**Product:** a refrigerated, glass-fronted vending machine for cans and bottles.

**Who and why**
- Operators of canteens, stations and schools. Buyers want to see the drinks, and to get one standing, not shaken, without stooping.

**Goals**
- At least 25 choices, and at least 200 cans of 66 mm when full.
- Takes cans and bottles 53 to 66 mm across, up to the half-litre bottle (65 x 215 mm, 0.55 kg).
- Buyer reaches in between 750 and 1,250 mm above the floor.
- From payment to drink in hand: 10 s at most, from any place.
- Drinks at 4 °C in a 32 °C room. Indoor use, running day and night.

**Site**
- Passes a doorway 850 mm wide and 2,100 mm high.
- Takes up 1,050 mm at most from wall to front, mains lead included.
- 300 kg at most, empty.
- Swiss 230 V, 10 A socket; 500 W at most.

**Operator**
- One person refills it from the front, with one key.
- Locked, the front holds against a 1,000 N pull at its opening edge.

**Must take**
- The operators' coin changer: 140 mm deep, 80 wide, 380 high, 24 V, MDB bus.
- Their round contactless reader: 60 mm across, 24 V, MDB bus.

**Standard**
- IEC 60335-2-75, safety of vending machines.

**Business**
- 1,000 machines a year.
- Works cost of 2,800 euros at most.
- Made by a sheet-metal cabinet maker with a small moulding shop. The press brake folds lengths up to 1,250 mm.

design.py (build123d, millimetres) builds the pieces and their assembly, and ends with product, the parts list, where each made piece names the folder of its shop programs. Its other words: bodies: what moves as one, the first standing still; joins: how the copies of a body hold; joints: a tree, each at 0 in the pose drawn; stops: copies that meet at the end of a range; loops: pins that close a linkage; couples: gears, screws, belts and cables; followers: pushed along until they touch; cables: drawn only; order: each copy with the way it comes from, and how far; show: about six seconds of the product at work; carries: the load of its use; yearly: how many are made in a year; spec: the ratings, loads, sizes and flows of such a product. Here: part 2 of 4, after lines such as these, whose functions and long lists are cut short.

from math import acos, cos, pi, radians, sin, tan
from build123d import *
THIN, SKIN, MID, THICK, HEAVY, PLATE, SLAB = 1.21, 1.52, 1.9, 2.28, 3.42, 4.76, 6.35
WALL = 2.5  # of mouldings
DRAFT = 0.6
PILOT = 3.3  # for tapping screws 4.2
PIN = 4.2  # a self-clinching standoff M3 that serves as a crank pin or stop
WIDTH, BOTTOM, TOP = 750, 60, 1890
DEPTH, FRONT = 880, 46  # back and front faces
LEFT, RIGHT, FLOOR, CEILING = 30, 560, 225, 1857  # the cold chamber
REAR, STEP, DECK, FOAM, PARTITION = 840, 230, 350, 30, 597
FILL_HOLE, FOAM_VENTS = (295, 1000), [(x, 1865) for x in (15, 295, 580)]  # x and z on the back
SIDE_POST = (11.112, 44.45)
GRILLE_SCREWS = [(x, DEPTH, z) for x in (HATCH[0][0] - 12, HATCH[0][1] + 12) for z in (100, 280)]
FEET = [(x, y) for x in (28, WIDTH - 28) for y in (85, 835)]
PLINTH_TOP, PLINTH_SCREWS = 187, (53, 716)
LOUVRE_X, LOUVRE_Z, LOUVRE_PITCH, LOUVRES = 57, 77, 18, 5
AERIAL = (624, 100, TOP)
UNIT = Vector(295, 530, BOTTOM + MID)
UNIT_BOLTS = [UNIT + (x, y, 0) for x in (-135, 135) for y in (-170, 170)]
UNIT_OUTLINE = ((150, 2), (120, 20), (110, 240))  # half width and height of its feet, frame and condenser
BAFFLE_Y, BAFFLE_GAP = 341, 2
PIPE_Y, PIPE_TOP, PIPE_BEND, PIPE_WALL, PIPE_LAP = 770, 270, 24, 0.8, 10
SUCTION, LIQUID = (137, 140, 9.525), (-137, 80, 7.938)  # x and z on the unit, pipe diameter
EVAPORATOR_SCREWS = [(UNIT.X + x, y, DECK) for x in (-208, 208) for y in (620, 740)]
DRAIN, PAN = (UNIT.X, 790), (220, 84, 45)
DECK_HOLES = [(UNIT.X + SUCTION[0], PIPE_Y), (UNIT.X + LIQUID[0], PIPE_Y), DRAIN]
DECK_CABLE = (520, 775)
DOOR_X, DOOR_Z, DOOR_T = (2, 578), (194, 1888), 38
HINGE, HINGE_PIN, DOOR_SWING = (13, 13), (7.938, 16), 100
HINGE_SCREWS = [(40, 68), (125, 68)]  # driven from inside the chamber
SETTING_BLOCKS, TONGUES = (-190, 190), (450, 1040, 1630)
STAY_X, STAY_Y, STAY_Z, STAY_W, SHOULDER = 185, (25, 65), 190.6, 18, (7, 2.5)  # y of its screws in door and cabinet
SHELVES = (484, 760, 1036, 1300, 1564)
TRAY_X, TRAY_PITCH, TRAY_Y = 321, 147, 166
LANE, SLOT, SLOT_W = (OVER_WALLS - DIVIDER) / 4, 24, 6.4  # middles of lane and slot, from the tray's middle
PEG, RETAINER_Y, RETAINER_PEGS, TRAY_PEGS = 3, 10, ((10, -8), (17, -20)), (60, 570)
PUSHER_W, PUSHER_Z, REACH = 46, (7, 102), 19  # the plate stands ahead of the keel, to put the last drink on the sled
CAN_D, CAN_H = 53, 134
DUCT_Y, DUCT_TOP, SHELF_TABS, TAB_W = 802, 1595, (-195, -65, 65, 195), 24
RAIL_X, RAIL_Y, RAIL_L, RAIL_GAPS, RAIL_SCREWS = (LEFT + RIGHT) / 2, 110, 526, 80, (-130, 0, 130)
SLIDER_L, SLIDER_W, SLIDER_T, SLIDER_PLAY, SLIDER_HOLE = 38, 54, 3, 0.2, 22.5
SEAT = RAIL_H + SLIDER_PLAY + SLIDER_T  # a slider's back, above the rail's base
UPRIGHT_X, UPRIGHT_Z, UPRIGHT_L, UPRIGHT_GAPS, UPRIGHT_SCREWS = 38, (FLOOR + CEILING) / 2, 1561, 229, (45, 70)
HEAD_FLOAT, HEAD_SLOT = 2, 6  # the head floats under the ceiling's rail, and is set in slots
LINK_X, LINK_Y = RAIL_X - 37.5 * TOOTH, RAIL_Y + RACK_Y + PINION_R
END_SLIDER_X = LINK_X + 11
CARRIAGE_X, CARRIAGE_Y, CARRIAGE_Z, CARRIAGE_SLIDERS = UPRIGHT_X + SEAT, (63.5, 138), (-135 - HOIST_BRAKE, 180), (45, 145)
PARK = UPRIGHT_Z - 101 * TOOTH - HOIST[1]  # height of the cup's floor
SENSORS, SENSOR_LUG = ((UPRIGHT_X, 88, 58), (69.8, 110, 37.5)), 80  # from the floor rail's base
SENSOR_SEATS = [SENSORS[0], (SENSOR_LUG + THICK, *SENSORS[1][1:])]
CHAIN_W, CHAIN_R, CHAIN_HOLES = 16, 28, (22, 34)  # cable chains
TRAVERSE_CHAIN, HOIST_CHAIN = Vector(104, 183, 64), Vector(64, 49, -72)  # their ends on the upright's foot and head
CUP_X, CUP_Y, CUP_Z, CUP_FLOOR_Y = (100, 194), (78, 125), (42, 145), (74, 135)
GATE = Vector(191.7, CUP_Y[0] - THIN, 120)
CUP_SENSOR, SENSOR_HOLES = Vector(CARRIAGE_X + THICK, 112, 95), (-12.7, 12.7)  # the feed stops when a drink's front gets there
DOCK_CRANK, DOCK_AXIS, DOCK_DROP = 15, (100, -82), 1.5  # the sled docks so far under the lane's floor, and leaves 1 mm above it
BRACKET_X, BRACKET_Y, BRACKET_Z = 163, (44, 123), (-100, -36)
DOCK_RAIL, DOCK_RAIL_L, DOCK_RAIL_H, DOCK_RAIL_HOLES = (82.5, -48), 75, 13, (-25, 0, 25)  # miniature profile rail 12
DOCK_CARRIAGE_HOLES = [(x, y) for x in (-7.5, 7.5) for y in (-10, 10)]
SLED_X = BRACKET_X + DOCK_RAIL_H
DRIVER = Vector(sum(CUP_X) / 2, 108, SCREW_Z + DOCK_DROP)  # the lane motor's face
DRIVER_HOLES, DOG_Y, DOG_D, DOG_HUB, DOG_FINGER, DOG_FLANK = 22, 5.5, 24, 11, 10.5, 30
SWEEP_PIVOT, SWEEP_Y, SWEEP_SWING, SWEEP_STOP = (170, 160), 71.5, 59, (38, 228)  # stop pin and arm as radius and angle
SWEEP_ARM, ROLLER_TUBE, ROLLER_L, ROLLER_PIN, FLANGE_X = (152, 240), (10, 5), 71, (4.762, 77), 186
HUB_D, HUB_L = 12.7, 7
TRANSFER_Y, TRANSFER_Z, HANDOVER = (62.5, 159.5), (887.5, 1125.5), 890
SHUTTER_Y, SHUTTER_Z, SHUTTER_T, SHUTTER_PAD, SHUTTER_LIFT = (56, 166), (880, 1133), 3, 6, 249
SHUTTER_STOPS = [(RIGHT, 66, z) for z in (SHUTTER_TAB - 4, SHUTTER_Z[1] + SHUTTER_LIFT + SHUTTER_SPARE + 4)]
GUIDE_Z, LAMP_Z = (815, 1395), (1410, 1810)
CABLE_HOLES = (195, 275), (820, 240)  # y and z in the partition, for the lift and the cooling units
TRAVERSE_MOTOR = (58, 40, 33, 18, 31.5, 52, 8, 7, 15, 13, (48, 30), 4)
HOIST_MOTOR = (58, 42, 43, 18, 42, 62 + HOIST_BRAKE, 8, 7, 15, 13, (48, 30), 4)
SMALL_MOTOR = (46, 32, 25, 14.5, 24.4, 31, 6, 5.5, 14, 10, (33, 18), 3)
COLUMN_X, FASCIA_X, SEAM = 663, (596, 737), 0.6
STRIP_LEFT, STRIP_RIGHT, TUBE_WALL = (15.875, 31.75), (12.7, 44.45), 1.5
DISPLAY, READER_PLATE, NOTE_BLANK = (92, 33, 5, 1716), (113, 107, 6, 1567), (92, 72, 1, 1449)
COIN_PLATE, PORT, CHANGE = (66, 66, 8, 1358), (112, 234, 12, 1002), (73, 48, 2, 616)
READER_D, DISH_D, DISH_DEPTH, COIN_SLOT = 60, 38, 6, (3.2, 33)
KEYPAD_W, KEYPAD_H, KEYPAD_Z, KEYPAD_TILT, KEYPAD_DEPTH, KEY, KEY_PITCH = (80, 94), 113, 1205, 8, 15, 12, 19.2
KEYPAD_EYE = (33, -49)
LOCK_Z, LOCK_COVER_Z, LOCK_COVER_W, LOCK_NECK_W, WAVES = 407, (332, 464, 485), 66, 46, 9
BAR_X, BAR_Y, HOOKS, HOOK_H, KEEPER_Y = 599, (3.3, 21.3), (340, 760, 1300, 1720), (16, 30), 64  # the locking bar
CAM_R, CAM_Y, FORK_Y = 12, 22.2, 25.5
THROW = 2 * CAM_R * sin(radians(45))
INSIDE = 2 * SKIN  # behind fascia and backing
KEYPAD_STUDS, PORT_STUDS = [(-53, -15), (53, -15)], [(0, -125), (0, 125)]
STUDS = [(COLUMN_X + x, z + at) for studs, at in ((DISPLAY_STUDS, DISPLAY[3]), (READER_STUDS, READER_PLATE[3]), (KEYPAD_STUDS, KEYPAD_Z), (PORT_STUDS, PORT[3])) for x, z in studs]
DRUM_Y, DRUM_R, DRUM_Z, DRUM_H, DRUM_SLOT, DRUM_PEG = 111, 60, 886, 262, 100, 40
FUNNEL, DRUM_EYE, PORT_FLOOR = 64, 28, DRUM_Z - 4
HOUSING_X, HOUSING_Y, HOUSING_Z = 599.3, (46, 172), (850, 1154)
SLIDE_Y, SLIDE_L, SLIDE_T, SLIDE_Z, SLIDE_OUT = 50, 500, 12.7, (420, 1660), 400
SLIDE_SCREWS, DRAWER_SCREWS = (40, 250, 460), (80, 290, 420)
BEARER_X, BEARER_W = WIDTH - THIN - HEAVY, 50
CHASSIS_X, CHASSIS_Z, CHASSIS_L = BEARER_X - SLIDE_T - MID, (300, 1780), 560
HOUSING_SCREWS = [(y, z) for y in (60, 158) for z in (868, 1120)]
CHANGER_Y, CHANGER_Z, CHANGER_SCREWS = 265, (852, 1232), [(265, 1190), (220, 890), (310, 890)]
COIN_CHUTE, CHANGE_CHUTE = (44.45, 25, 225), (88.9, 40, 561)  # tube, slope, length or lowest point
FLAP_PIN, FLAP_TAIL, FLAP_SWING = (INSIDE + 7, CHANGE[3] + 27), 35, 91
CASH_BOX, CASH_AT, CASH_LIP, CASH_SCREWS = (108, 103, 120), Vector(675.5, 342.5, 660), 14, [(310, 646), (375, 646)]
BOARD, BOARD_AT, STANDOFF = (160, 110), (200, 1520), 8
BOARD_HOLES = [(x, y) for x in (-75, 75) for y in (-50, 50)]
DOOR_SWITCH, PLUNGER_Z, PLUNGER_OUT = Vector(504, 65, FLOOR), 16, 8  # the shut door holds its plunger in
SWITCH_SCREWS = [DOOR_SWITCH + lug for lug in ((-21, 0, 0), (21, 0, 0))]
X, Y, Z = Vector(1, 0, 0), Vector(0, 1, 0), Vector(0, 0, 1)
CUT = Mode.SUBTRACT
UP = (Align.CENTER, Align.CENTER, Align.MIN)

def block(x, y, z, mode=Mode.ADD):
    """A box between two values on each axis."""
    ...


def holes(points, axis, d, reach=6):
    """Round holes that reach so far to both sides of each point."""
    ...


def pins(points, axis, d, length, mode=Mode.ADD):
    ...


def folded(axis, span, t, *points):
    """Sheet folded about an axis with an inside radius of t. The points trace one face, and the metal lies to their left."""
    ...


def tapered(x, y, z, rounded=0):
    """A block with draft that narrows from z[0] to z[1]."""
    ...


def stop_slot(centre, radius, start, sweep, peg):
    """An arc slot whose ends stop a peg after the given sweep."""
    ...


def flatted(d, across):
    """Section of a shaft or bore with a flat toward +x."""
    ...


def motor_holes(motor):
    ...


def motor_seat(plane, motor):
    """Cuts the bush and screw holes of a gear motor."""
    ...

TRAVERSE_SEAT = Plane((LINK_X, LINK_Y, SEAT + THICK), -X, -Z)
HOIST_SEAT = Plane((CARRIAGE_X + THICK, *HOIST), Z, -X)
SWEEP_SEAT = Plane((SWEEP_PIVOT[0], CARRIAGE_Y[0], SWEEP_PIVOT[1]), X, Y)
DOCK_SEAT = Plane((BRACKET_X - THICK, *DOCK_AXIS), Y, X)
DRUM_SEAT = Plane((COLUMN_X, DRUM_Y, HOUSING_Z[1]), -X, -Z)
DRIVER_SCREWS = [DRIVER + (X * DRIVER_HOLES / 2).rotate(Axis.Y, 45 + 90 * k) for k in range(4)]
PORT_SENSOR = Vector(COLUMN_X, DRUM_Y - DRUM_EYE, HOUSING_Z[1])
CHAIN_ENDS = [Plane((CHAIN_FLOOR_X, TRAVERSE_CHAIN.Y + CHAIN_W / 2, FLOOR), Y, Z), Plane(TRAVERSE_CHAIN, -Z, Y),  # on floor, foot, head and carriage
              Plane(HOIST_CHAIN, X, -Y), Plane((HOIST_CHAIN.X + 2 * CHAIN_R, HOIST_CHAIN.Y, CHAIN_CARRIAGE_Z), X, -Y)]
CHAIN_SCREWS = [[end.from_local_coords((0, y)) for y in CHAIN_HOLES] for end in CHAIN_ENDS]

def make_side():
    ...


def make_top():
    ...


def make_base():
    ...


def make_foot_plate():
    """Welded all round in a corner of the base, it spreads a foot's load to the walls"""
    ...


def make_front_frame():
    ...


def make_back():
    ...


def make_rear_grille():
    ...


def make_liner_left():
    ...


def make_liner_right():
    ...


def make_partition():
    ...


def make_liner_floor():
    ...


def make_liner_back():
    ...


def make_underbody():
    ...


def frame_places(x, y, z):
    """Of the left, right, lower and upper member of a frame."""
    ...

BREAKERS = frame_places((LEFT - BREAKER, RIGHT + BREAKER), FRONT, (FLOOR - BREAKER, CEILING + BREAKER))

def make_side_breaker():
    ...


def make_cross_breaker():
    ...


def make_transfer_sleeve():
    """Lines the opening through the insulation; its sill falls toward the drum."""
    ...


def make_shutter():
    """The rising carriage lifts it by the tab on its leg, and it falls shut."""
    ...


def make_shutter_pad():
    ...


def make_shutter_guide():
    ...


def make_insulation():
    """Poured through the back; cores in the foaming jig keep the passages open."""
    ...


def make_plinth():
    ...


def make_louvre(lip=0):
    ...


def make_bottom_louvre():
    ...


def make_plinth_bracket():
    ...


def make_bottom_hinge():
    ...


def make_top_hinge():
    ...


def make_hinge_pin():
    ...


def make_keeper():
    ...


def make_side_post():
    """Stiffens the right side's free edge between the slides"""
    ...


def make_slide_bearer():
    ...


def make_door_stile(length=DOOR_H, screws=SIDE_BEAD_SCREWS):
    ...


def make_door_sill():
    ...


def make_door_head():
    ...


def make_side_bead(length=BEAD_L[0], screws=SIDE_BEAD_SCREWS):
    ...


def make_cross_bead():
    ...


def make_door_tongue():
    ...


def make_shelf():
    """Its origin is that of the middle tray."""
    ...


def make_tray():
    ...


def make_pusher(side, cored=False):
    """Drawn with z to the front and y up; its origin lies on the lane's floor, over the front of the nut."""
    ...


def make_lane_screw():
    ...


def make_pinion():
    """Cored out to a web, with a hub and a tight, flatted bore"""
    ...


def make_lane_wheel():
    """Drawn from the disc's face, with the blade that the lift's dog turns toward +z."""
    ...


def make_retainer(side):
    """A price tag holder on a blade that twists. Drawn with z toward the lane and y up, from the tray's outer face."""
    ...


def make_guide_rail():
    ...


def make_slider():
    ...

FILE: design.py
def end_bracket(up, right, rear):
    """What the upright's foot (up = 1) and head (up = -1) share, with z from the slider's origin."""
    z, flange = (up * SEAT, up * (SEAT + THICK)), [(UPRIGHT_X - THICK, up * 80), (UPRIGHT_X - THICK, up * SEAT), (60, up * SEAT)][::up]
    with BuildPart() as bracket:
        add(folded("y", (81, 120), THICK, *flange))
        block((UPRIGHT_X + THICK, right), (123, rear), z)
        block((46, 76), (81, 123), z)
        holes([(END_SLIDER_X, RAIL_Y + y * SLIDER_HOLE, up * SEAT) for y in (-1, 1)], Z, 4)
    return bracket.part


def make_upright_foot():
    x, y, z = TRAVERSE_CHAIN
    with BuildPart() as foot:
        add(end_bracket(1, x, 171))
        add(folded("y", (100, 120), THICK, (75, SEAT), (SENSOR_LUG + THICK, SEAT), (SENSOR_LUG + THICK, SEAT + 22)))
        add(folded("x", (x - 42, x), THICK, (170, SEAT), (y, SEAT), (y, z + 9)))  # for the cable chain
        motor_seat(TRAVERSE_SEAT, TRAVERSE_MOTOR)
        holes([(UPRIGHT_X, RAIL_Y, z) for z in UPRIGHT_SCREWS], X, 4.5)
        holes(SENSOR_SEATS, X, 5)
        holes(CHAIN_SCREWS[1], Y, 4)
    return foot.part


def make_upright_head():
    x, y, z = HOIST_CHAIN
    with BuildPart() as head:
        add(end_bracket(-1, 92, 160))
        add(folded("x", (x - 12, x + 12), THICK, (82, -SEAT), (y, -SEAT), (y, z)))  # for the cable chain
        with BuildSketch(Plane.YZ.offset(UPRIGHT_X)):
            with Locations(*[(RAIL_Y, HEAD_FLOAT - z) for z in UPRIGHT_SCREWS]):
                SlotCenterToCenter(HEAD_SLOT, 4.5, rotation=90)
        extrude(amount=-THICK, mode=CUT)
        holes([(LINK_X, LINK_Y, -SEAT)], Z, 10)
        holes(CHAIN_SCREWS[2], Y, 4)
    return head.part


def make_carriage():
    """With z from the cup's floor."""
    x, (front, rear), (low, top), lug = (CARRIAGE_X, CARRIAGE_X + THICK), CARRIAGE_Y, CARRIAGE_Z, CHAIN_ENDS[3].origin
    with BuildPart() as carriage:
        add(folded("z", (110, top), THICK, (CARRIAGE_X, rear), (CARRIAGE_X, front), (FLANGE_X, front)))
        add(folded("z", (lug.Z - 2, lug.Z + 42), THICK, (CARRIAGE_X, rear), (CARRIAGE_X, lug.Y), (lug.X + 10, lug.Y)))  # for the cable chain
        block(x, (front + 8, rear), (0, 110))
        block(x, (51, rear), (-72, 0))
        block(x, (90, BRACKET_Y[1] + 7), (BRACKET_Z[0], 0))
        block(x, (90, 120), (low, 0))  # lands on the foot, before the home sensor
        motor_seat(HOIST_SEAT, HOIST_MOTOR)
        motor_seat(SWEEP_SEAT, SMALL_MOTOR)
        holes([(CARRIAGE_X, RAIL_Y + y * SLIDER_HOLE, z) for y in (-1, 1) for z in CARRIAGE_SLIDERS], X, 4)
        holes([CUP_SENSOR + Z * z for z in SENSOR_HOLES], X, 3.4)
        holes(CHAIN_SCREWS[3], Y, 4)
        with BuildSketch(Plane.XZ.offset(-front)):
            add(stop_slot(SWEEP_PIVOT, *SWEEP_STOP, SWEEP_SWING, PIN))
        extrude(amount=-THICK, mode=CUT)
    return carriage.part


# Cup. Its floor is a sled that docks at a lane, lifts the first drink a little and draws it away from the next
DOCK_RAIL_PLACE = Plane((BRACKET_X, *DOCK_RAIL), Y, X).location
DOCK_CARRIAGE_PLACE = DOCK_RAIL_PLACE * Pos(-DOCK_CRANK, 0)
DOCK_RAIL_SCREWS = [(DOCK_RAIL_PLACE * Pos(x, 0)).position for x in DOCK_RAIL_HOLES]
SLED_SCREWS = [(DOCK_CARRIAGE_PLACE * Pos(x, y, DOCK_RAIL_H)).position for x, y in DOCK_CARRIAGE_HOLES]
CRANK_PIN = Vector(SLED_X, DOCK_AXIS[0] - DOCK_CRANK, DOCK_AXIS[1])
SWEEP_HUB = Vector(SWEEP_PIVOT[0], SWEEP_Y, SWEEP_PIVOT[1])
SWEEP_PIN, ROLLER = [SWEEP_HUB + (X * radius).rotate(Axis.Y, -angle) for radius, angle in (SWEEP_STOP, SWEEP_ARM)]


def make_dock_bracket():
    x, (front, rear) = BRACKET_X - THICK, BRACKET_Y
    with BuildPart() as bracket:
        add(folded("z", BRACKET_Z, THICK, (CARRIAGE_X + THICK, rear), (x, rear), (x, front)))
        motor_seat(DOCK_SEAT, SMALL_MOTOR)
        holes(DOCK_RAIL_SCREWS, X, 3)
    return bracket.part


def make_sled():
    x = (SLED_X, SLED_X + THICK)
    with BuildPart() as sled:
        add(folded("z", (DRIVER.Z - 16, -THICK), THICK, (DRIVER.X - 16, DRIVER.Y), (SLED_X, DRIVER.Y), (SLED_X, 52)))
        block(x, (52, 100), (DOCK_RAIL[1] - 16, -THICK))
        block(x, (CRANK_PIN.Y - 12, CRANK_PIN.Y + 12), (CRANK_PIN.Z - DOCK_CRANK - 7, -THICK))
        with BuildSketch(Plane.YZ.offset(SLED_X)):  # the slot's upper end stops the crank at both dead centres
            with Locations((CRANK_PIN.Y, CRANK_PIN.Z - DOCK_CRANK / 2 - 0.3)):
                SlotCenterToCenter(DOCK_CRANK + 0.3, PIN + 0.3, rotation=90)
        extrude(amount=THICK, mode=CUT)
        holes(SLED_SCREWS, X, 3.4)
        holes([DRIVER], Y, 16.2)
        holes(DRIVER_SCREWS, Y, 3.4)
    return sled.part


def make_cup_floor():
    with BuildPart() as floor:
        block(CUP_X, CUP_FLOOR_Y, (-THICK, 0))
        fillet(floor.edges().filter_by(Axis.Z), 3)
    return floor.part


def make_dock_crank():
    with BuildPart() as crank:
        with BuildSketch():
            SlotCenterPoint((-DOCK_CRANK / 2, 0), (0, 0), 15)
        extrude(amount=THICK)
        holes([(0, 0, 0)], Z, 6.2)
        holes([(-DOCK_CRANK, 0, 0)], Z, PIN)
    return crank.part


def make_hub():
    with BuildPart() as hub:
        pins([(0, 0, 0)], Z, HUB_D, HUB_L)
        holes([(0, 0, 0)], Z, 6, HUB_L)
        pins([(0, 0, HUB_L / 2)], X, 3, HUB_D, CUT)  # for the set screw
    return hub.part


def make_cup_wall():
    left, (front, rear) = CUP_X[0], CUP_Y
    with BuildPart() as wall:
        add(folded("z", CUP_Z, THIN, (GATE.X - 5, front), (left, front), (left, rear), (CARRIAGE_X + THICK, rear)))
        holes([(left, CUP_SENSOR.Y, CUP_SENSOR.Z)], X, 14)
        holes([GATE - (x, 0, z) for x, z in RETAINER_PEGS], Y, PEG + 0.1)
    return wall.part


def make_sweep():
    """Its roller pushes the drink by the foot, upright, through the gate and into the drum, and is too free to drag or tip it."""
    with BuildPart() as sweep:
        with BuildSketch(Plane.XZ.offset(-SWEEP_Y)):
            with Locations(((SWEEP_HUB.X + ROLLER.X) / 2, (SWEEP_HUB.Z + ROLLER.Z) / 2)):
                SlotCenterToCenter(SWEEP_ARM[0], 14, SWEEP_ARM[1])
            with Locations((SWEEP_PIN.X, SWEEP_PIN.Z)):
                Circle(6.5)
        extrude(amount=THICK)
        for point, d in ((SWEEP_HUB, 6.2), (SWEEP_PIN, PIN), (ROLLER, 4.8)):
            holes([point], Y, d)
    return sweep.part


def make_roller_pin():
    with BuildPart() as pin:
        pins([(0, 0, 0)], Z, *ROLLER_PIN)
    return pin.part


def make_roller():
    with BuildPart() as roller:
        pins([(0, 0, 0)], Z, ROLLER_TUBE[0], ROLLER_L)
        holes([(0, 0, 0)], Z, ROLLER_TUBE[1], ROLLER_L)
    return roller.part


# Payment column; inlays and bezels are drawn about their middle, with the fascia's face on z = 0 and y up
FASCIA = Plane((COLUMN_X, 0, 0), X, -Y)


def lock_cover_outline(gap):
    (low, shoulder, top), step = LOCK_COVER_Z, (LOCK_COVER_Z[1] - LOCK_COVER_Z[0]) / WAVES
    half, neck = LOCK_COVER_W / 2 + gap, LOCK_NECK_W / 2 + gap
    with BuildSketch() as outline:
        with BuildLine():
            Polyline((0, low - gap - 0.5), (half, low - gap - 0.5), (half, low))
            for k in range(WAVES):
                ThreePointArc((half, low + k * step), (half + 3 * (-1) ** k, low + (k + 0.5) * step), (half, low + (k + 1) * step))
            Polyline((half, shoulder), (half, shoulder + gap + 0.5), (neck, shoulder + gap + 0.5), (neck, top + gap), (0, top + gap))
            mirror(about=Plane.YZ)
        make_face()
    return outline.sketch


def keypad_outline(inset):
    (low, high), half = [w / 2 - inset for w in KEYPAD_W], KEYPAD_H / 2 - inset
    with BuildSketch() as outline:
        Polygon((-low, -half), (low, -half), (high, half), (-high, half), align=None)
        fillet(outline.vertices(), 7 - inset)
    return outline.sketch


def lock_hole():
    with BuildSketch() as hole:  # for a cam lock 19 x 16
        Circle(19.2 / 2)
        Rectangle(20, 16.2, mode=Mode.INTERSECT)
    return Pos(0, LOCK_Z) * hole.sketch


def column_sheet(x, z, windows):
    with BuildSketch() as sheet:
        with Locations((sum(x) / 2 - COLUMN_X, sum(z) / 2)):
            Rectangle(x[1] - x[0], z[1] - z[0])
        for w, h, r, at in windows:
            with Locations((0, at)):
                RectangleRounded(w, h, r, mode=CUT)
        add(Pos(0, KEYPAD_Z) * keypad_outline(0), mode=CUT)
    return sheet.sketch


STRIP_Z = (DOOR_Z[0] + SKIN, DOOR_Z[1] - SKIN)


def make_fascia():  # flat between two tubes, where a longer brake would fold it
    with BuildPart() as fascia:
        with BuildSketch():
            add(column_sheet(FASCIA_X, STRIP_Z, (DISPLAY, READER_PLATE, NOTE_BLANK, COIN_PLATE, PORT, CHANGE)))
            add(lock_cover_outline(SEAM), mode=CUT)
            with Locations(*[(x * (LOCK_NECK_W / 2 + 1), z + 1) for x in (-1, 1) for z in LOCK_COVER_Z[1:]]):
                Circle(1.5, mode=CUT)
        extrude(amount=-SKIN)
    return fascia.part


def make_backing():
    w, h, r, at = NOTE_BLANK
    with BuildPart() as backing:
        with BuildSketch(Plane.XY.offset(-SKIN)):
            add(column_sheet((FASCIA_X[0] + 2, FASCIA_X[1] - 1), CHASSIS_Z, (DISPLAY, PORT, CHANGE, (w, h - 24, r, at), (w - 24, h, r, at))))
        extrude(amount=-SKIN)
        holes([(0, LOCK_Z, 0)], Z, 20)
        holes([(0, READER_PLATE[3], 0)], Z, READER_D + 0.6)
        holes([(0, COIN_PLATE[3], 0)], Z, DISH_D + 2)
        holes([(x - COLUMN_X, z, 0) for x, z in STUDS], Z, 4)
    return backing.part


def inlay(window, gap):
    with BuildPart() as plate:
        with BuildSketch():
            RectangleRounded(window[0] - 2 * gap, window[1] - 2 * gap, max(window[2] - gap, 1))
        extrude(amount=-SKIN)
    return plate.part


def make_reader_plate():
    with BuildPart() as plate:
        add(inlay(READER_PLATE, SEAM))
        holes([(0, 0, 0)], Z, READER_D + 0.6)
    return plate.part


def make_note_blank():
    return inlay(NOTE_BLANK, 3)


DISH_R = (DISH_D ** 2 / 4 + DISH_DEPTH ** 2) / (2 * DISH_DEPTH)

def make_coin_plate():
    with BuildPart() as plate:
        add(inlay(COIN_PLATE, SEAM))
        with Locations((0, 0, DISH_R - DISH_DEPTH)):
            Sphere(DISH_R + SKIN)
            Sphere(DISH_R, mode=CUT)
        split(bisect_by=Plane.XY, keep=Keep.BOTTOM)
        with BuildSketch():
            SlotOverall(COIN_SLOT[1], COIN_SLOT[0], rotation=90)
        extrude(amount=-2 * DISH_DEPTH, mode=CUT)
    return plate.part


def make_key_rest():
    with BuildPart() as rest:
        block((-7.5, 7.5), (0, SKIN), (0, 18))
        fillet(rest.edges().filter_by(Axis.Y).group_by(Axis.Z)[-1], 4)
    return rest.part


def make_lock_cover():
    with BuildPart() as cover:
        with BuildSketch():
            add(lock_cover_outline(0))
            add(lock_hole(), mode=CUT)
        extrude(amount=-SKIN)
    return cover.part


def make_lock_cam():
    """A crank on the lock's square, drawn unlocked; a quarter turn lifts the bar"""
    pin = (-THROW / 2, -THROW / 2)
    with BuildPart() as cam:
        with BuildSketch():
            with Locations(Vector(pin) / 2):
                SlotCenterToCenter(CAM_R, 16, 45)
            Rectangle(6.1, 6.1, mode=CUT)
        extrude(amount=MID)
        holes([pin], Z, PIN)
    return cam.part

def make_lock_bar():
    """Its four hooks rise behind the keepers"""
    front, (neck, tip), y, fork, pin = BAR_Y[0], HOOK_H, KEEPER_Y + 0.3, FORK_Y + HEAVY, LOCK_Z - THROW / 2
    with BuildPart() as bar:
        block((BAR_X, BAR_X + HEAVY), BAR_Y, (HOOKS[0] - 25, HOOKS[-1] + tip))
        with BuildSketch(Plane.YZ.offset(BAR_X)):
            with Locations(*[(0, z) for z in HOOKS]):
                Polygon((front, 0), (y + 16, 0), (y + 16, tip), (y + 3, tip), (y, tip - 7), (y, neck), (front, neck), align=None)
        extrude(amount=HEAVY)
        add(folded("z", (pin - 10, pin + 10), HEAVY, (COLUMN_X - 5, fork), (BAR_X, fork), (BAR_X, front)))
        with BuildSketch(Plane.XZ.offset(-fork)):
            SlotCenterPoint((COLUMN_X, pin), (COLUMN_X - CAM_R - 1, pin), PIN + 0.3)
        extrude(amount=HEAVY, mode=CUT)
    return bar.part


def make_bar_guide():
    with BuildPart() as guide:
        block((FASCIA_X[0], BAR_X + 10), (INSIDE, 30), (-THICK, 0))
        block((BAR_X - 0.25, BAR_X + HEAVY + 0.25), (0, BAR_Y[1] + 0.25), (-THICK, 0), CUT)
    return guide.part


def tube(w, h, length):
    """Rectangular tube along z, about its middle."""
    with BuildPart() as bar:
        with BuildSketch():
            RectangleRounded(w, h, 2)
            RectangleRounded(w - 2 * TUBE_WALL, h - 2 * TUBE_WALL, 2 - TUBE_WALL, mode=CUT)
        extrude(amount=length / 2, both=True)
    return bar.part


def make_left_strip():
    return tube(*STRIP_LEFT, STRIP_Z[1] - STRIP_Z[0])


def make_right_strip():
    return tube(*STRIP_RIGHT, STRIP_Z[1] - STRIP_Z[0])


def make_column_cap():
    with BuildPart() as cap:
        block((FASCIA_X[0] - STRIP_LEFT[0], FASCIA_X[1] + STRIP_RIGHT[0]), (0, STRIP_RIGHT[1]), (0, SKIN))
        fillet(cap.edges().filter_by(Axis.Z), 2)
    return cap.part


def make_chassis():
    x, (low, top) = CHASSIS_X + MID, CHASSIS_Z
    with BuildPart() as chassis:
        add(folded("y", (INSIDE, CHASSIS_L), MID, (x - 60, low), (x, low), (x, top), (x - 60, top)))
        holes([(x, y, z) for y, z in HOUSING_SCREWS + CHANGER_SCREWS + CASH_SCREWS], X, 4.5)
        holes([(x, SLIDE_Y + y, z) for y in DRAWER_SCREWS for z in SLIDE_Z], X, 4)
        holes([(x, BOARD_AT[0] + u, BOARD_AT[1] + v) for u, v in BOARD_HOLES], X, 4.2)
    return chassis.part


def chute(size, length, start, end):
    """A square tube along z from 0, with both ends mitred."""
    with BuildPart() as bar:
        add(Pos(0, 0, length / 2) * tube(size, size, length + 4 * size))
        split(bisect_by=Plane((0, 0, 0), z_dir=(0, -tan(radians(start)), 1)))
        split(bisect_by=Plane((0, 0, length), z_dir=(0, tan(radians(end)), -1)))
    return bar.part


CHANGE_START = CHANGE_CHUTE[2] + CHANGE_CHUTE[0] / 2 / cos(radians(CHANGE_CHUTE[1]))
CHANGE_L = (CHANGER_Z[0] - 1 - CHANGE_START) / sin(radians(CHANGE_CHUTE[1]))
CHANGE_PLACE = Location((COLUMN_X, INSIDE, CHANGE_START), (CHANGE_CHUTE[1] - 90, 0, 0))
CHANGE_PIN = (CHANGE_PLACE.inverse() * Pos(COLUMN_X, *FLAP_PIN)).position


def make_coin_chute():
    size, slope, length = COIN_CHUTE
    return chute(size, length, slope, 0)


def make_change_chute():
    size, slope, _ = CHANGE_CHUTE
    with BuildPart() as bar:
        add(chute(size, CHANGE_L, -slope, 90 - slope))
        holes([CHANGE_PIN], X, 3, size)
    return bar.part


def make_change_flap():
    """Its origin lies on the pin; the flange behind the pin weighs it shut."""
    face, half = INSIDE + 0.1 - FLAP_PIN[0], CHANGE_CHUTE[0] / 2 - TUBE_WALL - 0.5
    with BuildPart() as flap:
        add(folded("z", (-8, 4.5), THIN, (-half, 6), (-half, face), (half, face), (half, 6)))
        block((-half, half), (face, -3.5), (0, 5), CUT)
        add(folded("x", (4 - half, half - 4), THIN, (FLAP_TAIL, 3.2), (face, 3.2), (face, -CHANGE[1] - 5)))
        holes([(0, 0, 0)], X, 3.2, half)
    return flap.part


def tub(w, d, height):
    x, y = w / 2, d / 2
    with BuildPart() as part:
        add(tapered((-x, x), (-y, y), (height, 0), 10))
        add(tapered((2 - x, x - 2), (2 - y, y - 2), (height, 2), 8), mode=CUT)
    return part.part


def make_cash_box():
    return tub(*CASH_BOX)


def make_cash_holder():
    """With the pull-out open the box is outside the cabinet, and lifts over these lips"""
    (x, y, z), (w, d, _) = CASH_AT, CASH_BOX
    left, front, rear, top = x - w / 2 - 1, y - d / 2 - 1, y + d / 2 + 1, z + CASH_LIP
    with BuildPart() as holder:
        add(folded("y", (front + 4, rear - 4), MID, (CHASSIS_X, z - 26), (CHASSIS_X, z), (left, z), (left, top)))
        add(folded("x", (left + 4, CHASSIS_X - 6), MID, (rear, top), (rear, z), (front, z), (front, top)))
        holes([(CHASSIS_X, y, z) for y, z in CASH_SCREWS], X, PILOT)
    return holder.part


def make_port_frame():
    low, top = HOUSING_Z
    with BuildPart() as frame:
        add(folded("y", HOUSING_Y, MID, (CHASSIS_X, low), (CHASSIS_X, top), (HOUSING_X + THIN, top)))
        motor_seat(DRUM_SEAT, SMALL_MOTOR)
        for y, z in HOUSING_SCREWS:  # the lower ones pass through to the floor
            holes([(CHASSIS_X, y, z)], X, PILOT if z > PORT_FLOOR else 4.5)
        holes([PORT_SENSOR], Z, 10)
        holes([PORT_SENSOR + X * x for x in SENSOR_HOLES], Z, 3.4)
        with BuildSketch(Plane.XY.offset(top)):
            add(stop_slot((COLUMN_X, DRUM_Y), DRUM_PEG, 90, 180, 6))
        extrude(amount=-MID, mode=CUT)
    return frame.part


def make_port_floor():
    """Carries the drum's lower bearing"""
    x = CHASSIS_X - MID
    with BuildPart() as floor:
        add(folded("y", (HOUSING_Y[0] + 4, HOUSING_Y[1]), MID, (x, HOUSING_Z[0]), (x, PORT_FLOOR), (HOUSING_X + 3, PORT_FLOOR)))
        holes([(x, y, z) for y, z in HOUSING_SCREWS if z < PORT_FLOOR], X, PILOT)
        holes([(COLUMN_X, DRUM_Y, PORT_FLOOR)], Z, 10)
    return floor.part


def make_port_wall():
    x, (front, rear) = HOUSING_X + THIN, HOUSING_Y
    with BuildPart() as wall:
        add(folded("z", (PORT_FLOOR - 12, HOUSING_Z[1]), THIN, (x, front - 2), (x, rear + 2), (CHASSIS_X - 0.5, rear + 2)))
        block((HOUSING_X, x), TRANSFER_Y, (DRUM_Z + 0.5, TRANSFER_Z[1]), CUT)
    return wall.part


DRUM_TAPER = DRUM_H * tan(radians(DRAFT))


def drum_room():
    spread = 100 * tan(radians(DRUM_SLOT / 2))
    with BuildPart() as room:
        Cone(DRUM_R - 3, DRUM_R - 3 - DRUM_TAPER, DRUM_H - 3, align=UP)
        with BuildSketch():
            Polygon((0, 0), (spread, 100), (-spread, 100), align=None)
        extrude(amount=DRUM_H - 10, dir=(0, 0.015, 1))
    return room.part


def make_drum():
    """A bell with a slot toward +y; the port's sensor looks through its top."""
    with BuildPart() as drum:
        Cone(DRUM_R, DRUM_R - DRUM_TAPER, DRUM_H, align=UP)
        add(drum_room(), mode=CUT)
        with Locations((0, 0, DRUM_H - 9)):
            Cone(5.4, 5.5, 9, align=UP)
        pins([(0, 0, DRUM_H)], Z, 10, 3)
        with Locations((0, DRUM_PEG, DRUM_H)):  # stop peg
            Cone(3.04, 2.98, HOUSING_Z[1] - DRUM_Z - DRUM_H, align=UP)
        extrude(Pos(0, 0, DRUM_H) * Rot(0, 0, 180) * flatted(5.95, 5.45), 10, both=True, mode=CUT)
        holes([(0, DRUM_EYE, DRUM_H)], Z, 14)
    return drum.part


def make_drum_floor():
    """The drink stands on it and turns with the drum; its pivot is also its drain"""
    with BuildPart() as floor:
        with Locations(Rot(180, 0, 0)):
            Cone(DRUM_R + 1.5, DRUM_R + 1.4, 3, align=UP)
            Cone(3.95, 3.85, 9, align=UP)
            Cone(1.7, 1.5, 9, align=UP, mode=CUT)
    return floor.part


def port_funnel(inset, lip):
    """Its lip draws in by so much toward the fascia's face."""
    w, h, r, _ = PORT
    with BuildPart() as funnel:
        for z, less in ((0, lip), (-INSIDE, 0), (-FUNNEL, 7.5)):
            with BuildSketch(Plane.XY.offset(z)):
                RectangleRounded(w - 2 * (inset + less), h - 2 * (inset + less * 1.4), r - inset)
        loft(ruled=True)
    return funnel.part


def make_port_bezel():
    with BuildPart() as bezel:
        add(port_funnel(0.2, 0.1))
        with BuildSketch(Plane.XY.offset(-INSIDE)):
            RectangleRounded(PORT[0] + 8, PORT[1] + 30, 6)
        extrude(amount=-WALL)
        add(port_funnel(0.2 + WALL, -0.4), mode=CUT)
        holes([(0, 0, -DRUM_Y)], Y, 2 * DRUM_R + 2, PORT[1])  # follows the drum
        holes([(x, y, 0) for x, y in PORT_STUDS], Z, 4.5)
    return bezel.part


KEYPAD_FLOOR = Plane(Location((0, 0, -KEYPAD_DEPTH), (-KEYPAD_TILT, 0, 0)))


def keypad_tub(inset, rim, floor):
    with BuildPart() as tub:
        extrude(Pos(0, 0, rim) * keypad_outline(inset), -2 * KEYPAD_DEPTH, taper=2)
        split(bisect_by=KEYPAD_FLOOR.offset(-floor))
    return tub.part


def make_keypad_bezel():
    with BuildPart() as bezel:
        add(keypad_tub(0.2, -INSIDE, WALL))
        extrude(Pos(0, 0, -INSIDE) * keypad_outline(0.2), INSIDE, taper=2)
        with BuildSketch(Plane.XY.offset(-INSIDE)):
            RectangleRounded(118, KEYPAD_H + 8, 4)
        extrude(amount=-WALL)
        add(keypad_tub(0.2 + WALL, 0, 0), mode=CUT)
        holes([(x, y, 0) for x, y in KEYPAD_STUDS], Z, 4.5)
        holes([(0, 0, -KEYPAD_DEPTH)], Z, 14)  # for the keypad's cable
        holes([(*KEYPAD_EYE, -KEYPAD_DEPTH)], Z, 3, 15)
    return bezel.part


def make_board():
    with BuildPart() as board:
        Box(*BOARD, 1.6, align=UP)
        holes(BOARD_HOLES, Z, 3.2)
    return board.part


# Cooling
def pipe_legs(z):
    """From the condensing unit's stub, back and up to the evaporator's."""
    return PIPE_Y - UNIT.Y - 200 + PIPE_LAP, PIPE_TOP - UNIT.Z - z


def make_pipe(x, z, d):
    reach, rise = pipe_legs(z)
    with BuildPart() as pipe:
        with BuildLine():
            FilletPolyline((0, -reach, 0), (0, 0, 0), (0, 0, rise), radius=PIPE_BEND)
        with BuildSketch(Plane.XZ.offset(reach)):
            Circle(d / 2)
            Circle(d / 2 - PIPE_WALL, mode=CUT)
        sweep()
    return pipe.part


def make_air_baffle():
    """Closes the machine room round the condenser, so that the fan can't draw its own warm air back"""
    y = (BAFFLE_Y, BAFFLE_Y + THIN)
    with BuildPart() as baffle:
        block((THIN, PARTITION - THIN), y, (UNIT.Z, DECK - FOAM - THIN))
        block((0, 6), y, (UNIT.Z, UNIT.Z + 24), CUT)  # clears the base's flange
        for half, high in UNIT_OUTLINE:
            block((UNIT.X - half - BAFFLE_GAP, UNIT.X + half + BAFFLE_GAP), y, (UNIT.Z, UNIT.Z + high + BAFFLE_GAP), CUT)
    return baffle.part


def make_drip_pan():
    return tub(*PAN)


# Bought parts, drawn simply
def make_screw(d, length, head, height):
    with BuildPart() as screw:
        pins([(0, 0, 0)], Z, head, height)
        fillet(screw.edges().sort_by(Axis.Z)[-1], min(0.7 * height, 0.2 * head))
        pins([(0, 0, 0)], -Z, d, length)
        with BuildSketch(Plane.XY.offset(height)):
            RegularPolygon(0.35 * d, 6)
        extrude(amount=-0.6 * height, mode=CUT)
    return screw.part


def make_rivet_nut():
    return make_round((10, 0, 1), (7, -12, 0), bore=5) - make_round((5.6, -6.5, 1))


def make_hole_plug(d, head):
    return make_round((head, 0, 1.5), (d, -THIN, 0), (d + 0.8, -THIN - 2, -THIN), (d, -9.5, -THIN - 2)) - make_round((d - 2.2, -9.5, 0))


def make_hexagon(flats, height, bore=0, shank=None):
    """A nut, or with a shank (diameter, length) a bolt."""
    with BuildPart() as hexagon:
        with BuildSketch():
            RegularPolygon(flats / 2, 6, major_radius=False)
        extrude(amount=height)
        if shank:
            pins([(0, 0, 0)], -Z, *shank)
        if bore:
            holes([(0, 0, 0)], Z, bore, 50)
    return hexagon.part


def make_round(*steps, bore=0):
    """Coaxial cylinders (diameter, from, to)."""
    with BuildPart() as part:
        for d, low, high in steps:
            pins([(0, 0, low)], Z, d, high - low)
        if bore:
            holes([(0, 0, 0)], Z, bore, 200)
    return part.part


def make_foot():
    with BuildPart() as foot:
        Cylinder(25, 4, align=UP)
        with Locations((0, 0, 4)):
            Cone(25, 8, 12, align=UP)
        add(Pos(0, 0, 16) * make_hexagon(17, 7))
        pins([(0, 0, 23)], Z, 12, 60)
    return foot.part


def make_gear_motor(motor):
    length, width, height, end, can, can_length, shaft, _, _, bush, _, thread = motor
    with BuildPart() as body:
        block((end - length, end), (-width / 2, width / 2), (-height, 0))
        fillet(body.edges().filter_by(Axis.Z), 3)
        pins([(end - length, 0, -height / 2)], -X, can, can_length)
        pins([(end - length - can_length + x, 0, -height / 2) for x in (3, 9)], Y, 2.8, can / 2 + 3)  # terminals
        pins([(0, 0, 0)], Z, bush, 1)
        holes([(0, 0, 0)], Z, shaft + 0.1, height)
        holes(motor_holes(motor), Z, thread)
    return body.part


def make_shaft(d, across, low, high, flats):
    with BuildPart() as shaft:
        pins([(0, 0, low)], Z, d, high - low)
        for span in flats:
            block((across - d / 2, d), (-d, d), span, CUT)
    return shaft.part


def make_motor_shaft(motor, behind=0):
    height, (d, across, out) = motor[2], motor[6:9]
    return make_shaft(d, across, -height - behind, out, [(3, out)] + ([(-height - behind, -height - 3)] if behind else []))


def make_lane_motor():
    with BuildPart() as motor:
        add(make_round((28, -71, 0), (16, 0, 2)))
        pins([(x, 0, -71) for x in (-9, 9)], -Z, 2.8, 4)  # terminals
        holes([(0, 0, 0)], Z, 6.1, 20)
        with PolarLocations(DRIVER_HOLES / 2, 4, 45):
            Cylinder(1.5, 10, mode=CUT)
    return motor.part


def rail_section(length, play):
    """Of the miniature profile rail 12, along x."""
    with BuildPart() as bar:
        block((-length / 2, length / 2), (-6 - play, 6 + play), (0, 8 + play))
        for side in (-1, 1):  # ball tracks
            block((-length / 2, length / 2), (side * (5 + play), side * 7), (4 + play, 6.5 - play), CUT)
    return bar.part


def make_dock_rail():
    with BuildPart() as rail:
        add(rail_section(DOCK_RAIL_L, 0))
        with Locations(*[(x, 0, 8) for x in DOCK_RAIL_HOLES]):
            CounterBoreHole(3.5 / 2, 3, 4.5)
    return rail.part


def make_dock_carriage():
    with BuildPart() as carriage:
        block((-17.3, 17.3), (-13.5, 13.5), (3, DOCK_RAIL_H))
        add(rail_section(40, 0.05), mode=CUT)
        holes([(x, y, DOCK_RAIL_H) for x, y in DOCK_CARRIAGE_HOLES], Z, 3, 3.5)
    return carriage.part


def make_light_sensor():
    """It looks along z, and screws go into it from either face."""
    with BuildPart() as sensor:
        block((-16, 16), (-7, 7), (0, 10))
        holes([(x, 0, 0) for x in SENSOR_HOLES], Z, 3, 10)
    return sensor.part


def make_chain_end():
    half = CHAIN_W / 2
    with BuildPart() as end:
        block((-half, half), (0, 40), (0, 2))
        block((-half, half), (0, 14), (0, CHAIN_W))
        block((2 - half, half - 2), (0, 14), (2, CHAIN_W - 2), CUT)
        holes([(0, y, 0) for y in CHAIN_HOLES], Z, 4.5)
    return end.part


def make_door_switch():
    with BuildPart() as switch:
        block((-14, 14), (-15, 15), (0, PLUNGER_Z + 6))
        block((-27, 27), (-7, 7), (0, 2))
        pins([(0, -15, PLUNGER_Z)], Y, 6.2, 24, CUT)
        holes([p - DOOR_SWITCH for p in SWITCH_SCREWS], Z, 4.5)
    return switch.part


def make_slide_outer():
    with BuildPart() as rail:
        block((-10, 0), (0, SLIDE_L), (-22.5, 22.5))
        block((-8.5, -1.5), (0, SLIDE_L - 2), (-21, 21), CUT)
        block((-10, -1.5), (0, SLIDE_L - 2), (-15.2, 15.2), CUT)
        holes([(0, y, 0) for y in SLIDE_SCREWS], X, 4.5)
    return rail.part


def make_slide_inner():
    with BuildPart() as rail:
        block((-SLIDE_T, -1.6), (0, SLIDE_L - 2), (-15, 15))
        block((-8.4, -1.6), (0, SLIDE_L - 2), (-20.9, 20.9))
        block((1.5 - SLIDE_T, 0), (0, SLIDE_L), (-13, 13), CUT)
        holes([(-SLIDE_T, y, 0) for y in DRAWER_SCREWS], X, 4.5)
        holes([(-SLIDE_T, y, 0) for y in SLIDE_SCREWS], X, 12)
    return rail.part


def make_lock_barrel():
    with BuildPart() as barrel:
        pins([(0, 0, 0)], -Z, 19, 20)
        Box(19, 16, 40, mode=Mode.INTERSECT)
        pins([(0, 0, 0)], Z, 23, 2.5)
        chamfer(barrel.edges().group_by(Axis.Z)[-1], 1)
        holes([(0, 0, 0)], Z, 13.1, 30)
    return barrel.part


def make_lock_plug():
    with BuildPart() as plug:
        pins([(0, 0, 2.5)], -Z, 13, 22.7)
        block((-1.1, 1.1), (-5, 2.8), (-10, 3), CUT)
        block((-3, 3), (-3, 3), (-22, -20))
        holes([(0, 0, -22)], Z, 4, 7)
    return plug.part


def make_lugged(section, front, depth, studs):
    """A unit that looks through the fascia and has a lug on each stud."""
    with BuildPart() as unit:
        extrude(Pos(0, 0, front) * section, -depth)
        block((-9, 9), (studs[0][1] - 7, studs[1][1] + 7), (-INSIDE - WALL, -INSIDE))
        holes([(x, y, 0) for x, y in studs], Z, 4.5)
    return unit.part


def make_keys():
    with BuildPart() as keys:
        with BuildSketch(Plane.XY.offset(2)):
            with GridLocations(KEY_PITCH, KEY_PITCH, 3, 4):
                RectangleRounded(KEY, KEY, 2)
        extrude(amount=2.5)
        block((-30, 30), (-40, 40), (1, 2))
    return keys.part


def make_keypad():
    with BuildPart() as keypad:
        block((-33, 33), (-45, 45), (0, 2.6))
        add(make_keys(), mode=CUT)
    return keypad.part


def make_changer():
    (low, top), x = CHANGER_Z, (CHASSIS_X - 80, CHASSIS_X)
    with BuildPart() as changer:
        block(x, (CHANGER_Y - 70, CHANGER_Y + 70), (low, top - 20))
        block((638, CHASSIS_X), (CHANGER_Y - 70, CHANGER_Y), (top - 20, top))  # funnel
        block((640, CHASSIS_X - 2), (CHANGER_Y - 68, CHANGER_Y - 2), (top - 18, top), CUT)
        block((660, 700), (CHANGER_Y + 70, CHANGER_Y + 123), (low, low + 40))  # spout to the cash box
        block((660, 700), (CHANGER_Y + 87, CHANGER_Y + 123), (CASH_AT.Z + CASH_BOX[2] + 20, low))
        holes([(CHASSIS_X, y, z) for y, z in CHANGER_SCREWS], X, 4, 10)
    return changer.part


def make_case(w, h, depth, screws):
    with BuildPart() as case:
        Box(w, h, depth, align=UP)
        holes(screws, Z, 3, 4)
    return case.part


def make_inlet():
    with BuildPart() as inlet:
        block((-15.5, 15.5), (-25.5, 25.5), (0, 3))
        block((-13.6, 13.6), (-23.3, 23.3), (-25, 0))
        block((-15, 15), (-10, 10), (-THIN - 3, -THIN))  # catches
        block((-12, 12), (-21, -2), (-12, 3), CUT)
    return inlet.part


def make_plug():
    """Swiss type 12: pins 4 mm, 19 mm apart, earth 5 mm off their line."""
    with BuildPart() as plug:
        for z, w, t in ((0, 10, 10), (-20, 13, 12), (-40, 35, 18), (-56, 35, 18)):
            with BuildSketch(Plane.XY.offset(z)):
                RectangleRounded(w, t, 4.5)
        loft(ruled=True)
        for z in range(-16, -2, 3):  # ribs of the strain relief
            for side in (-1, 1):
                block((-8, 8), (side * 4, side * 8), (z, z + 1.2), CUT)
        pins([(-9.5, 2.5, -56), (0, -2.5, -56), (9.5, 2.5, -56)], -Z, 4, 19)
    return plug.part

def make_condensing_unit():
    with BuildPart() as unit:
        for (half, high), y in zip(UNIT_OUTLINE, ((-200, 200), (-200, 200), (-192, -112))):  # feet, frame, condenser
            block((-half, half), y, (0, high))
        pins([(0, -112, 130)], Y, 211, 28)  # fan
        pins([(0, -112, 130)], Y, 76, 72)
        with BuildSketch(Plane((0, 47, 20))):  # compressor
            Ellipse(97, 75)
        extrude(amount=186)
        block((-31, 31), (110, 148), (113, 169))
        for x, z, d in (SUCTION, LIQUID):
            pins([(0, 47, z)], X * x, d - 2 * PIPE_WALL - 0.1, abs(x) + 4)
            pins([(x, 47, z)], Y, d - 2 * PIPE_WALL - 0.1, 153)
        holes([p - UNIT for p in UNIT_BOLTS], Z, 8.5)
    return unit.part

def make_evaporator():
    """A finned coil in a drip tray, with a cross-flow fan that blows into the rear duct."""
    with BuildPart() as evaporator:
        block((UNIT.X - 218, UNIT.X + 218), (600, 760), (DECK, DECK + THIN))
        block((UNIT.X - 196, UNIT.X + 196), (600, DUCT_Y - 1), (DECK, DECK + 84))
        with Locations((UNIT.X, 600, DECK + 44)):
            with GridLocations(16, 1, 24, 1):
                Box(10, 20, 66, mode=CUT)
        for (x, y), (_, _, d) in zip(DECK_HOLES, (SUCTION, LIQUID)):
            pins([(x, y, DECK)], -Z, d - 2 * PIPE_WALL - 0.1, DECK - PIPE_TOP + PIPE_LAP)
        pins([(*DRAIN, DECK)], -Z, 12, 70)
        holes(EVAPORATOR_SCREWS, Z, 4.5)
    return evaporator.part


def make_can():
    with BuildPart() as can:
        Cylinder(CAN_D / 2, CAN_H, align=UP)
        chamfer(can.edges().filter_by(GeomType.CIRCLE), 2.5)
        holes([(0, 0, CAN_H)], Z, CAN_D - 8, 3)
    return can.part


def at(point, axis=Z, x=None):
    return Plane(origin=point, x_dir=x, z_dir=axis).location


def screws_of(place, seat, motor, t):
    return [place * seat.location * Pos(x, y, t) for x, y, _ in motor_holes(motor)]


TRAYS = [Vector(TRAY_X + k * TRAY_PITCH, TRAY_Y, z) for z in SHELVES for k in (-1, 0, 1)]
LANES = [(tray + (side * SLOT, 0, 0), side) for side in (-1, 1) for tray in TRAYS]  # the left lanes, then the right ones
CAN_LANE, CAN_Y = 8, RETAINER_Y + CAN_D / 2 + 0.5
CAN = TRAYS[CAN_LANE] + (-LANE, CAN_Y, 0)
PUSHERS = [REACH + {9: 15, 23: 15, 27: 15, CAN_LANE: CAN_Y + CAN_D / 2}.get(k, 555) for k in range(len(LANES))]
LIFT, LOW_RAIL, HEAD = Pos(0, 0, PARK), Pos(0, 0, FLOOR), Pos(0, 0, CEILING - HEAD_FLOAT)
SLIDERS = [at((END_SLIDER_X, RAIL_Y, FLOOR), Z, X), *[at((UPRIGHT_X, RAIL_Y, PARK + z), X, Z) for z in CARRIAGE_SLIDERS], HEAD * at((END_SLIDER_X, RAIL_Y, 0), -Z, -X)]
CHAIN_PLACES = [on * end.location for on, end in zip((Location(), LOW_RAIL, HEAD, LIFT), CHAIN_ENDS)]
CRANK_PLACE, LANE_PLACE = LIFT * DOCK_SEAT.location * Pos(0, 0, 11.6), LIFT * at(DRIVER, Y, Z)
HUBS = [CRANK_PLACE * Pos(0, 0, -HUB_L), LIFT * SWEEP_SEAT.location * Pos(0, 0, SWEEP_Y - CARRIAGE_Y[0])]
ROLLER_PLACE = LIFT * at(ROLLER, Y)
MEMBERS = frame_places(DOOR_X, 0, DOOR_Z)
STAY_NUTS = [at((STAY_X, y, z), -Z) for y, z in zip(STAY_Y, (DOOR_Z[0], FLOOR - FOAM - THIN))]
SHUTTER_PLACE = Plane.YZ.offset(RIGHT - 0.25).location
RAILS = [at((RAIL_X, RAIL_Y, FLOOR), Z, X), at((RAIL_X, RAIL_Y, CEILING), -Z, -X)]
COUPLING_Z = FLOOR + SEAT + THICK + TRAVERSE_MOTOR[2] + 15
BOARD_PLACE = at((CHASSIS_X + MID - STANDOFF, *BOARD_AT), -X, -Y)
PORT_PLACE, KEYPAD_PLACE, LOCK_PLACE = [FASCIA.location * Pos(0, z) for z in (PORT[3], KEYPAD_Z, LOCK_Z)]

if __name__ == "__main__":
    side, louvre, stile, shelf, tray = make_side(), make_louvre(), make_door_stile(), make_shelf(), make_tray()
    plinth_bracket, bearer, cap, key_rest = make_plinth_bracket(), make_slide_bearer(), make_column_cap(), make_key_rest()
    pusher, retainer = {s: make_pusher(s) for s in (-1, 1)}, {s: make_retainer(s) for s in (-1, 1)}
    lane_screw, lane_wheel, rail, slider = make_lane_screw(), make_lane_wheel(), make_guide_rail(), make_slider()
    pinion, grommet = make_pinion(), make_round((25, -3, 0), (20, 0, THIN), (21.4, THIN, THIN + 3), bore=15)
    tapping, m4x5, m4x6, m4x8 = make_screw(4.2, 9.5, 8, 3.4), *[make_screw(4, length, 7.6, 2.2) for length in (5, 6, 8)]
    m3x4, m3x5, m3x6 = [make_screw(3, length, 5.6, 2.4) for length in (4, 5, 6)]
    foot, nut12, nut8, nut4, bolt = make_foot(), make_hexagon(18, 10.8, 12), make_hexagon(13, 6.8, 8), make_hexagon(7, 3.2, 4), make_hexagon(13, 5.3, shank=(8, 16))
    foot_plate, jam12, jam5 = make_foot_plate(), make_hexagon(18, 6, 12), make_hexagon(8, 2.7, 5)
    hinge_pin, bush, stud = make_hinge_pin(), make_round((15, 0, 1), (10.06, -4.5, 0), bore=8.06), make_round((4, 0, 10))
    rivet_nut, standoff, sensor = make_rivet_nut(), make_round((PIN, 0, STANDOFF), bore=3), make_round((5, -18, 4))
    small_motor, small_shaft, hub = make_gear_motor(SMALL_MOTOR), make_motor_shaft(SMALL_MOTOR), make_hub()
    slide_outer, slide_inner, guide, keeper = make_slide_outer(), make_slide_inner(), make_shutter_guide(), make_keeper()
    side_breaker, cross_breaker, side_bead, cross_bead = make_side_breaker(), make_cross_breaker(), make_side_bead(), make_cross_bead()
    tongue, bar_guide, chain_end, light_sensor = make_door_tongue(), make_bar_guide(), make_chain_end(), make_light_sensor()
    assembly = Compound(children=[
        *[Pos(x, 0, 0) * side for x in (0, WIDTH - THIN)],  # Side
        make_top(),  # Top
        make_base(),  # Base
        make_front_frame(),  # Front frame
        make_back(),  # Back
        make_partition(),  # Partition
        make_underbody(),  # Underbody
        make_liner_left(),  # Liner left
        make_liner_right(),  # Liner right
        make_liner_floor(),  # Liner floor
        make_liner_back(),  # Liner back
        *[place * side_breaker for place in BREAKERS[:2]],  # Side breaker
        *[place * cross_breaker for place in BREAKERS[2:]],  # Cross breaker
        Plane.YZ.offset(PARTITION) * make_transfer_sleeve(),  # Transfer sleeve
        SHUTTER_PLACE * make_shutter(),  # Shutter
        SHUTTER_PLACE * Pos(0, 0, -SHUTTER_T) * make_shutter_pad(),  # Shutter pad
        *[Location((RIGHT, y, sum(GUIDE_Z) / 2), (a, 0, 0)) * guide for y, a in zip(SHUTTER_Y, (180, 0))],  # Shutter guide
        *[at(p, -X) * tapping for p in SHUTTER_STOPS],  # Shutter stop
        make_insulation(),  # Insulation
        at((FILL_HOLE[0], DEPTH, FILL_HOLE[1]), Y) * make_hole_plug(25, 30),  # Fill plug
        *[Pos(PARTITION, 0, z + HOOK_H[0] + THROW) * keeper for z in HOOKS],  # Keeper
        Pos(WIDTH - THIN - SIDE_POST[0] / 2, SLIDE_Y + SIDE_POST[1] / 2, sum(SLIDE_Z) / 2) * make_side_post(),  # Side post
        *[Pos(BEARER_X, SLIDE_Y, z) * bearer for z in SLIDE_Z],  # Slide bearer
        *[Pos(x, y, 0) * foot for x, y in FEET],  # Foot
        *[at((x, y, BOTTOM + MID), Z, X * (WIDTH / 2 - x)) * foot_plate for x, y in FEET],  # Foot plate
        *[Pos(x, y, BOTTOM + MID + PLATE) * nut12 for x, y in FEET],  # Foot nut
        *[at((x, y, BOTTOM), -Z) * jam12 for x, y in FEET],  # Foot jam nut
        make_plinth(),  # Plinth
        Pos(WIDTH / 2, THIN, LOUVRE_Z) * make_bottom_louvre(),  # Bottom louvre
        *[Pos(WIDTH / 2, THIN, LOUVRE_Z + k * LOUVRE_PITCH) * louvre for k in range(1, LOUVRES)],  # Louvre
        *[Pos(x, FRONT, PLINTH_TOP - THIN) * plinth_bracket for x in PLINTH_SCREWS],  # Plinth bracket
        *[Pos(x, 20, PLINTH_TOP) * tapping for x in PLINTH_SCREWS],  # Plinth screw
        make_rear_grille(),  # Rear grille
        *[at(Y * THIN + p, Y) * tapping for p in GRILLE_SCREWS],  # Grille screw
        *[at((x, *CABLE_HOLES[k]), way) * grommet for x, k, way in ((RIGHT, 0, X), (PARTITION, 0, -X), (PARTITION, 1, -X))],  # Grommet
        *[at((*DECK_CABLE, z), way) * grommet for z, way in ((DECK, -Z), (DECK - FOAM - THIN, Z))],  # Deck grommet
        Pos(AERIAL) * make_round((73, 0, 3), (65, 0, 18), (12, -12, 0)),  # Aerial
        at(Vector(AERIAL) - Z * THIN, -Z) * make_hexagon(18, 6, 12),  # Aerial nut

        make_air_baffle(),  # Air baffle
        Pos(UNIT) * make_condensing_unit(),  # Condensing unit
        *[at(p - Z * MID, -Z) * bolt for p in UNIT_BOLTS],  # Unit bolt
        *[Pos(p + Z * 2) * nut8 for p in UNIT_BOLTS],  # Unit nut
        Pos(UNIT.X + SUCTION[0], PIPE_Y, UNIT.Z + SUCTION[1]) * make_pipe(*SUCTION),  # Suction pipe
        Pos(UNIT.X + LIQUID[0], PIPE_Y, UNIT.Z + LIQUID[1]) * make_pipe(*LIQUID),  # Liquid pipe
        make_evaporator(),  # Evaporator
        *[Pos(Z * THIN + p) * tapping for p in EVAPORATOR_SCREWS],  # Evaporator screw
        Pos(*DRAIN, UNIT.Z) * make_drip_pan(),  # Drip pan

        make_bottom_hinge(),  # Bottom hinge
        make_top_hinge(),  # Top hinge
        *[Pos(*HINGE, z) * hinge_pin for z in (DOOR_Z[0] - 1 - PLATE, TOP + PLATE - HINGE_PIN[1])],  # Hinge pin
        *[at((x, y, TOP - THIN), -Z) * make_screw(5, 6, 9.5, 2.75) for x, y in HINGE_SCREWS],  # Hinge screw
        *[at((x, y, CEILING), -Z) * make_hole_plug(12, 15.5) for x, y in HINGE_SCREWS],  # Ceiling plug
        *[place * stile for place in MEMBERS[:2]],  # Door stile
        MEMBERS[2] * make_door_sill(),  # Door sill
        MEMBERS[3] * make_door_head(),  # Door head
        *[Pos(DOOR_X[1], STRIP_LEFT[1] + 0.5, z) * tongue for z in TONGUES],  # Door tongue
        *[at((*HINGE, z), Z * out) * bush for z, out in zip(DOOR_Z, (-1, 1))],  # Door bush
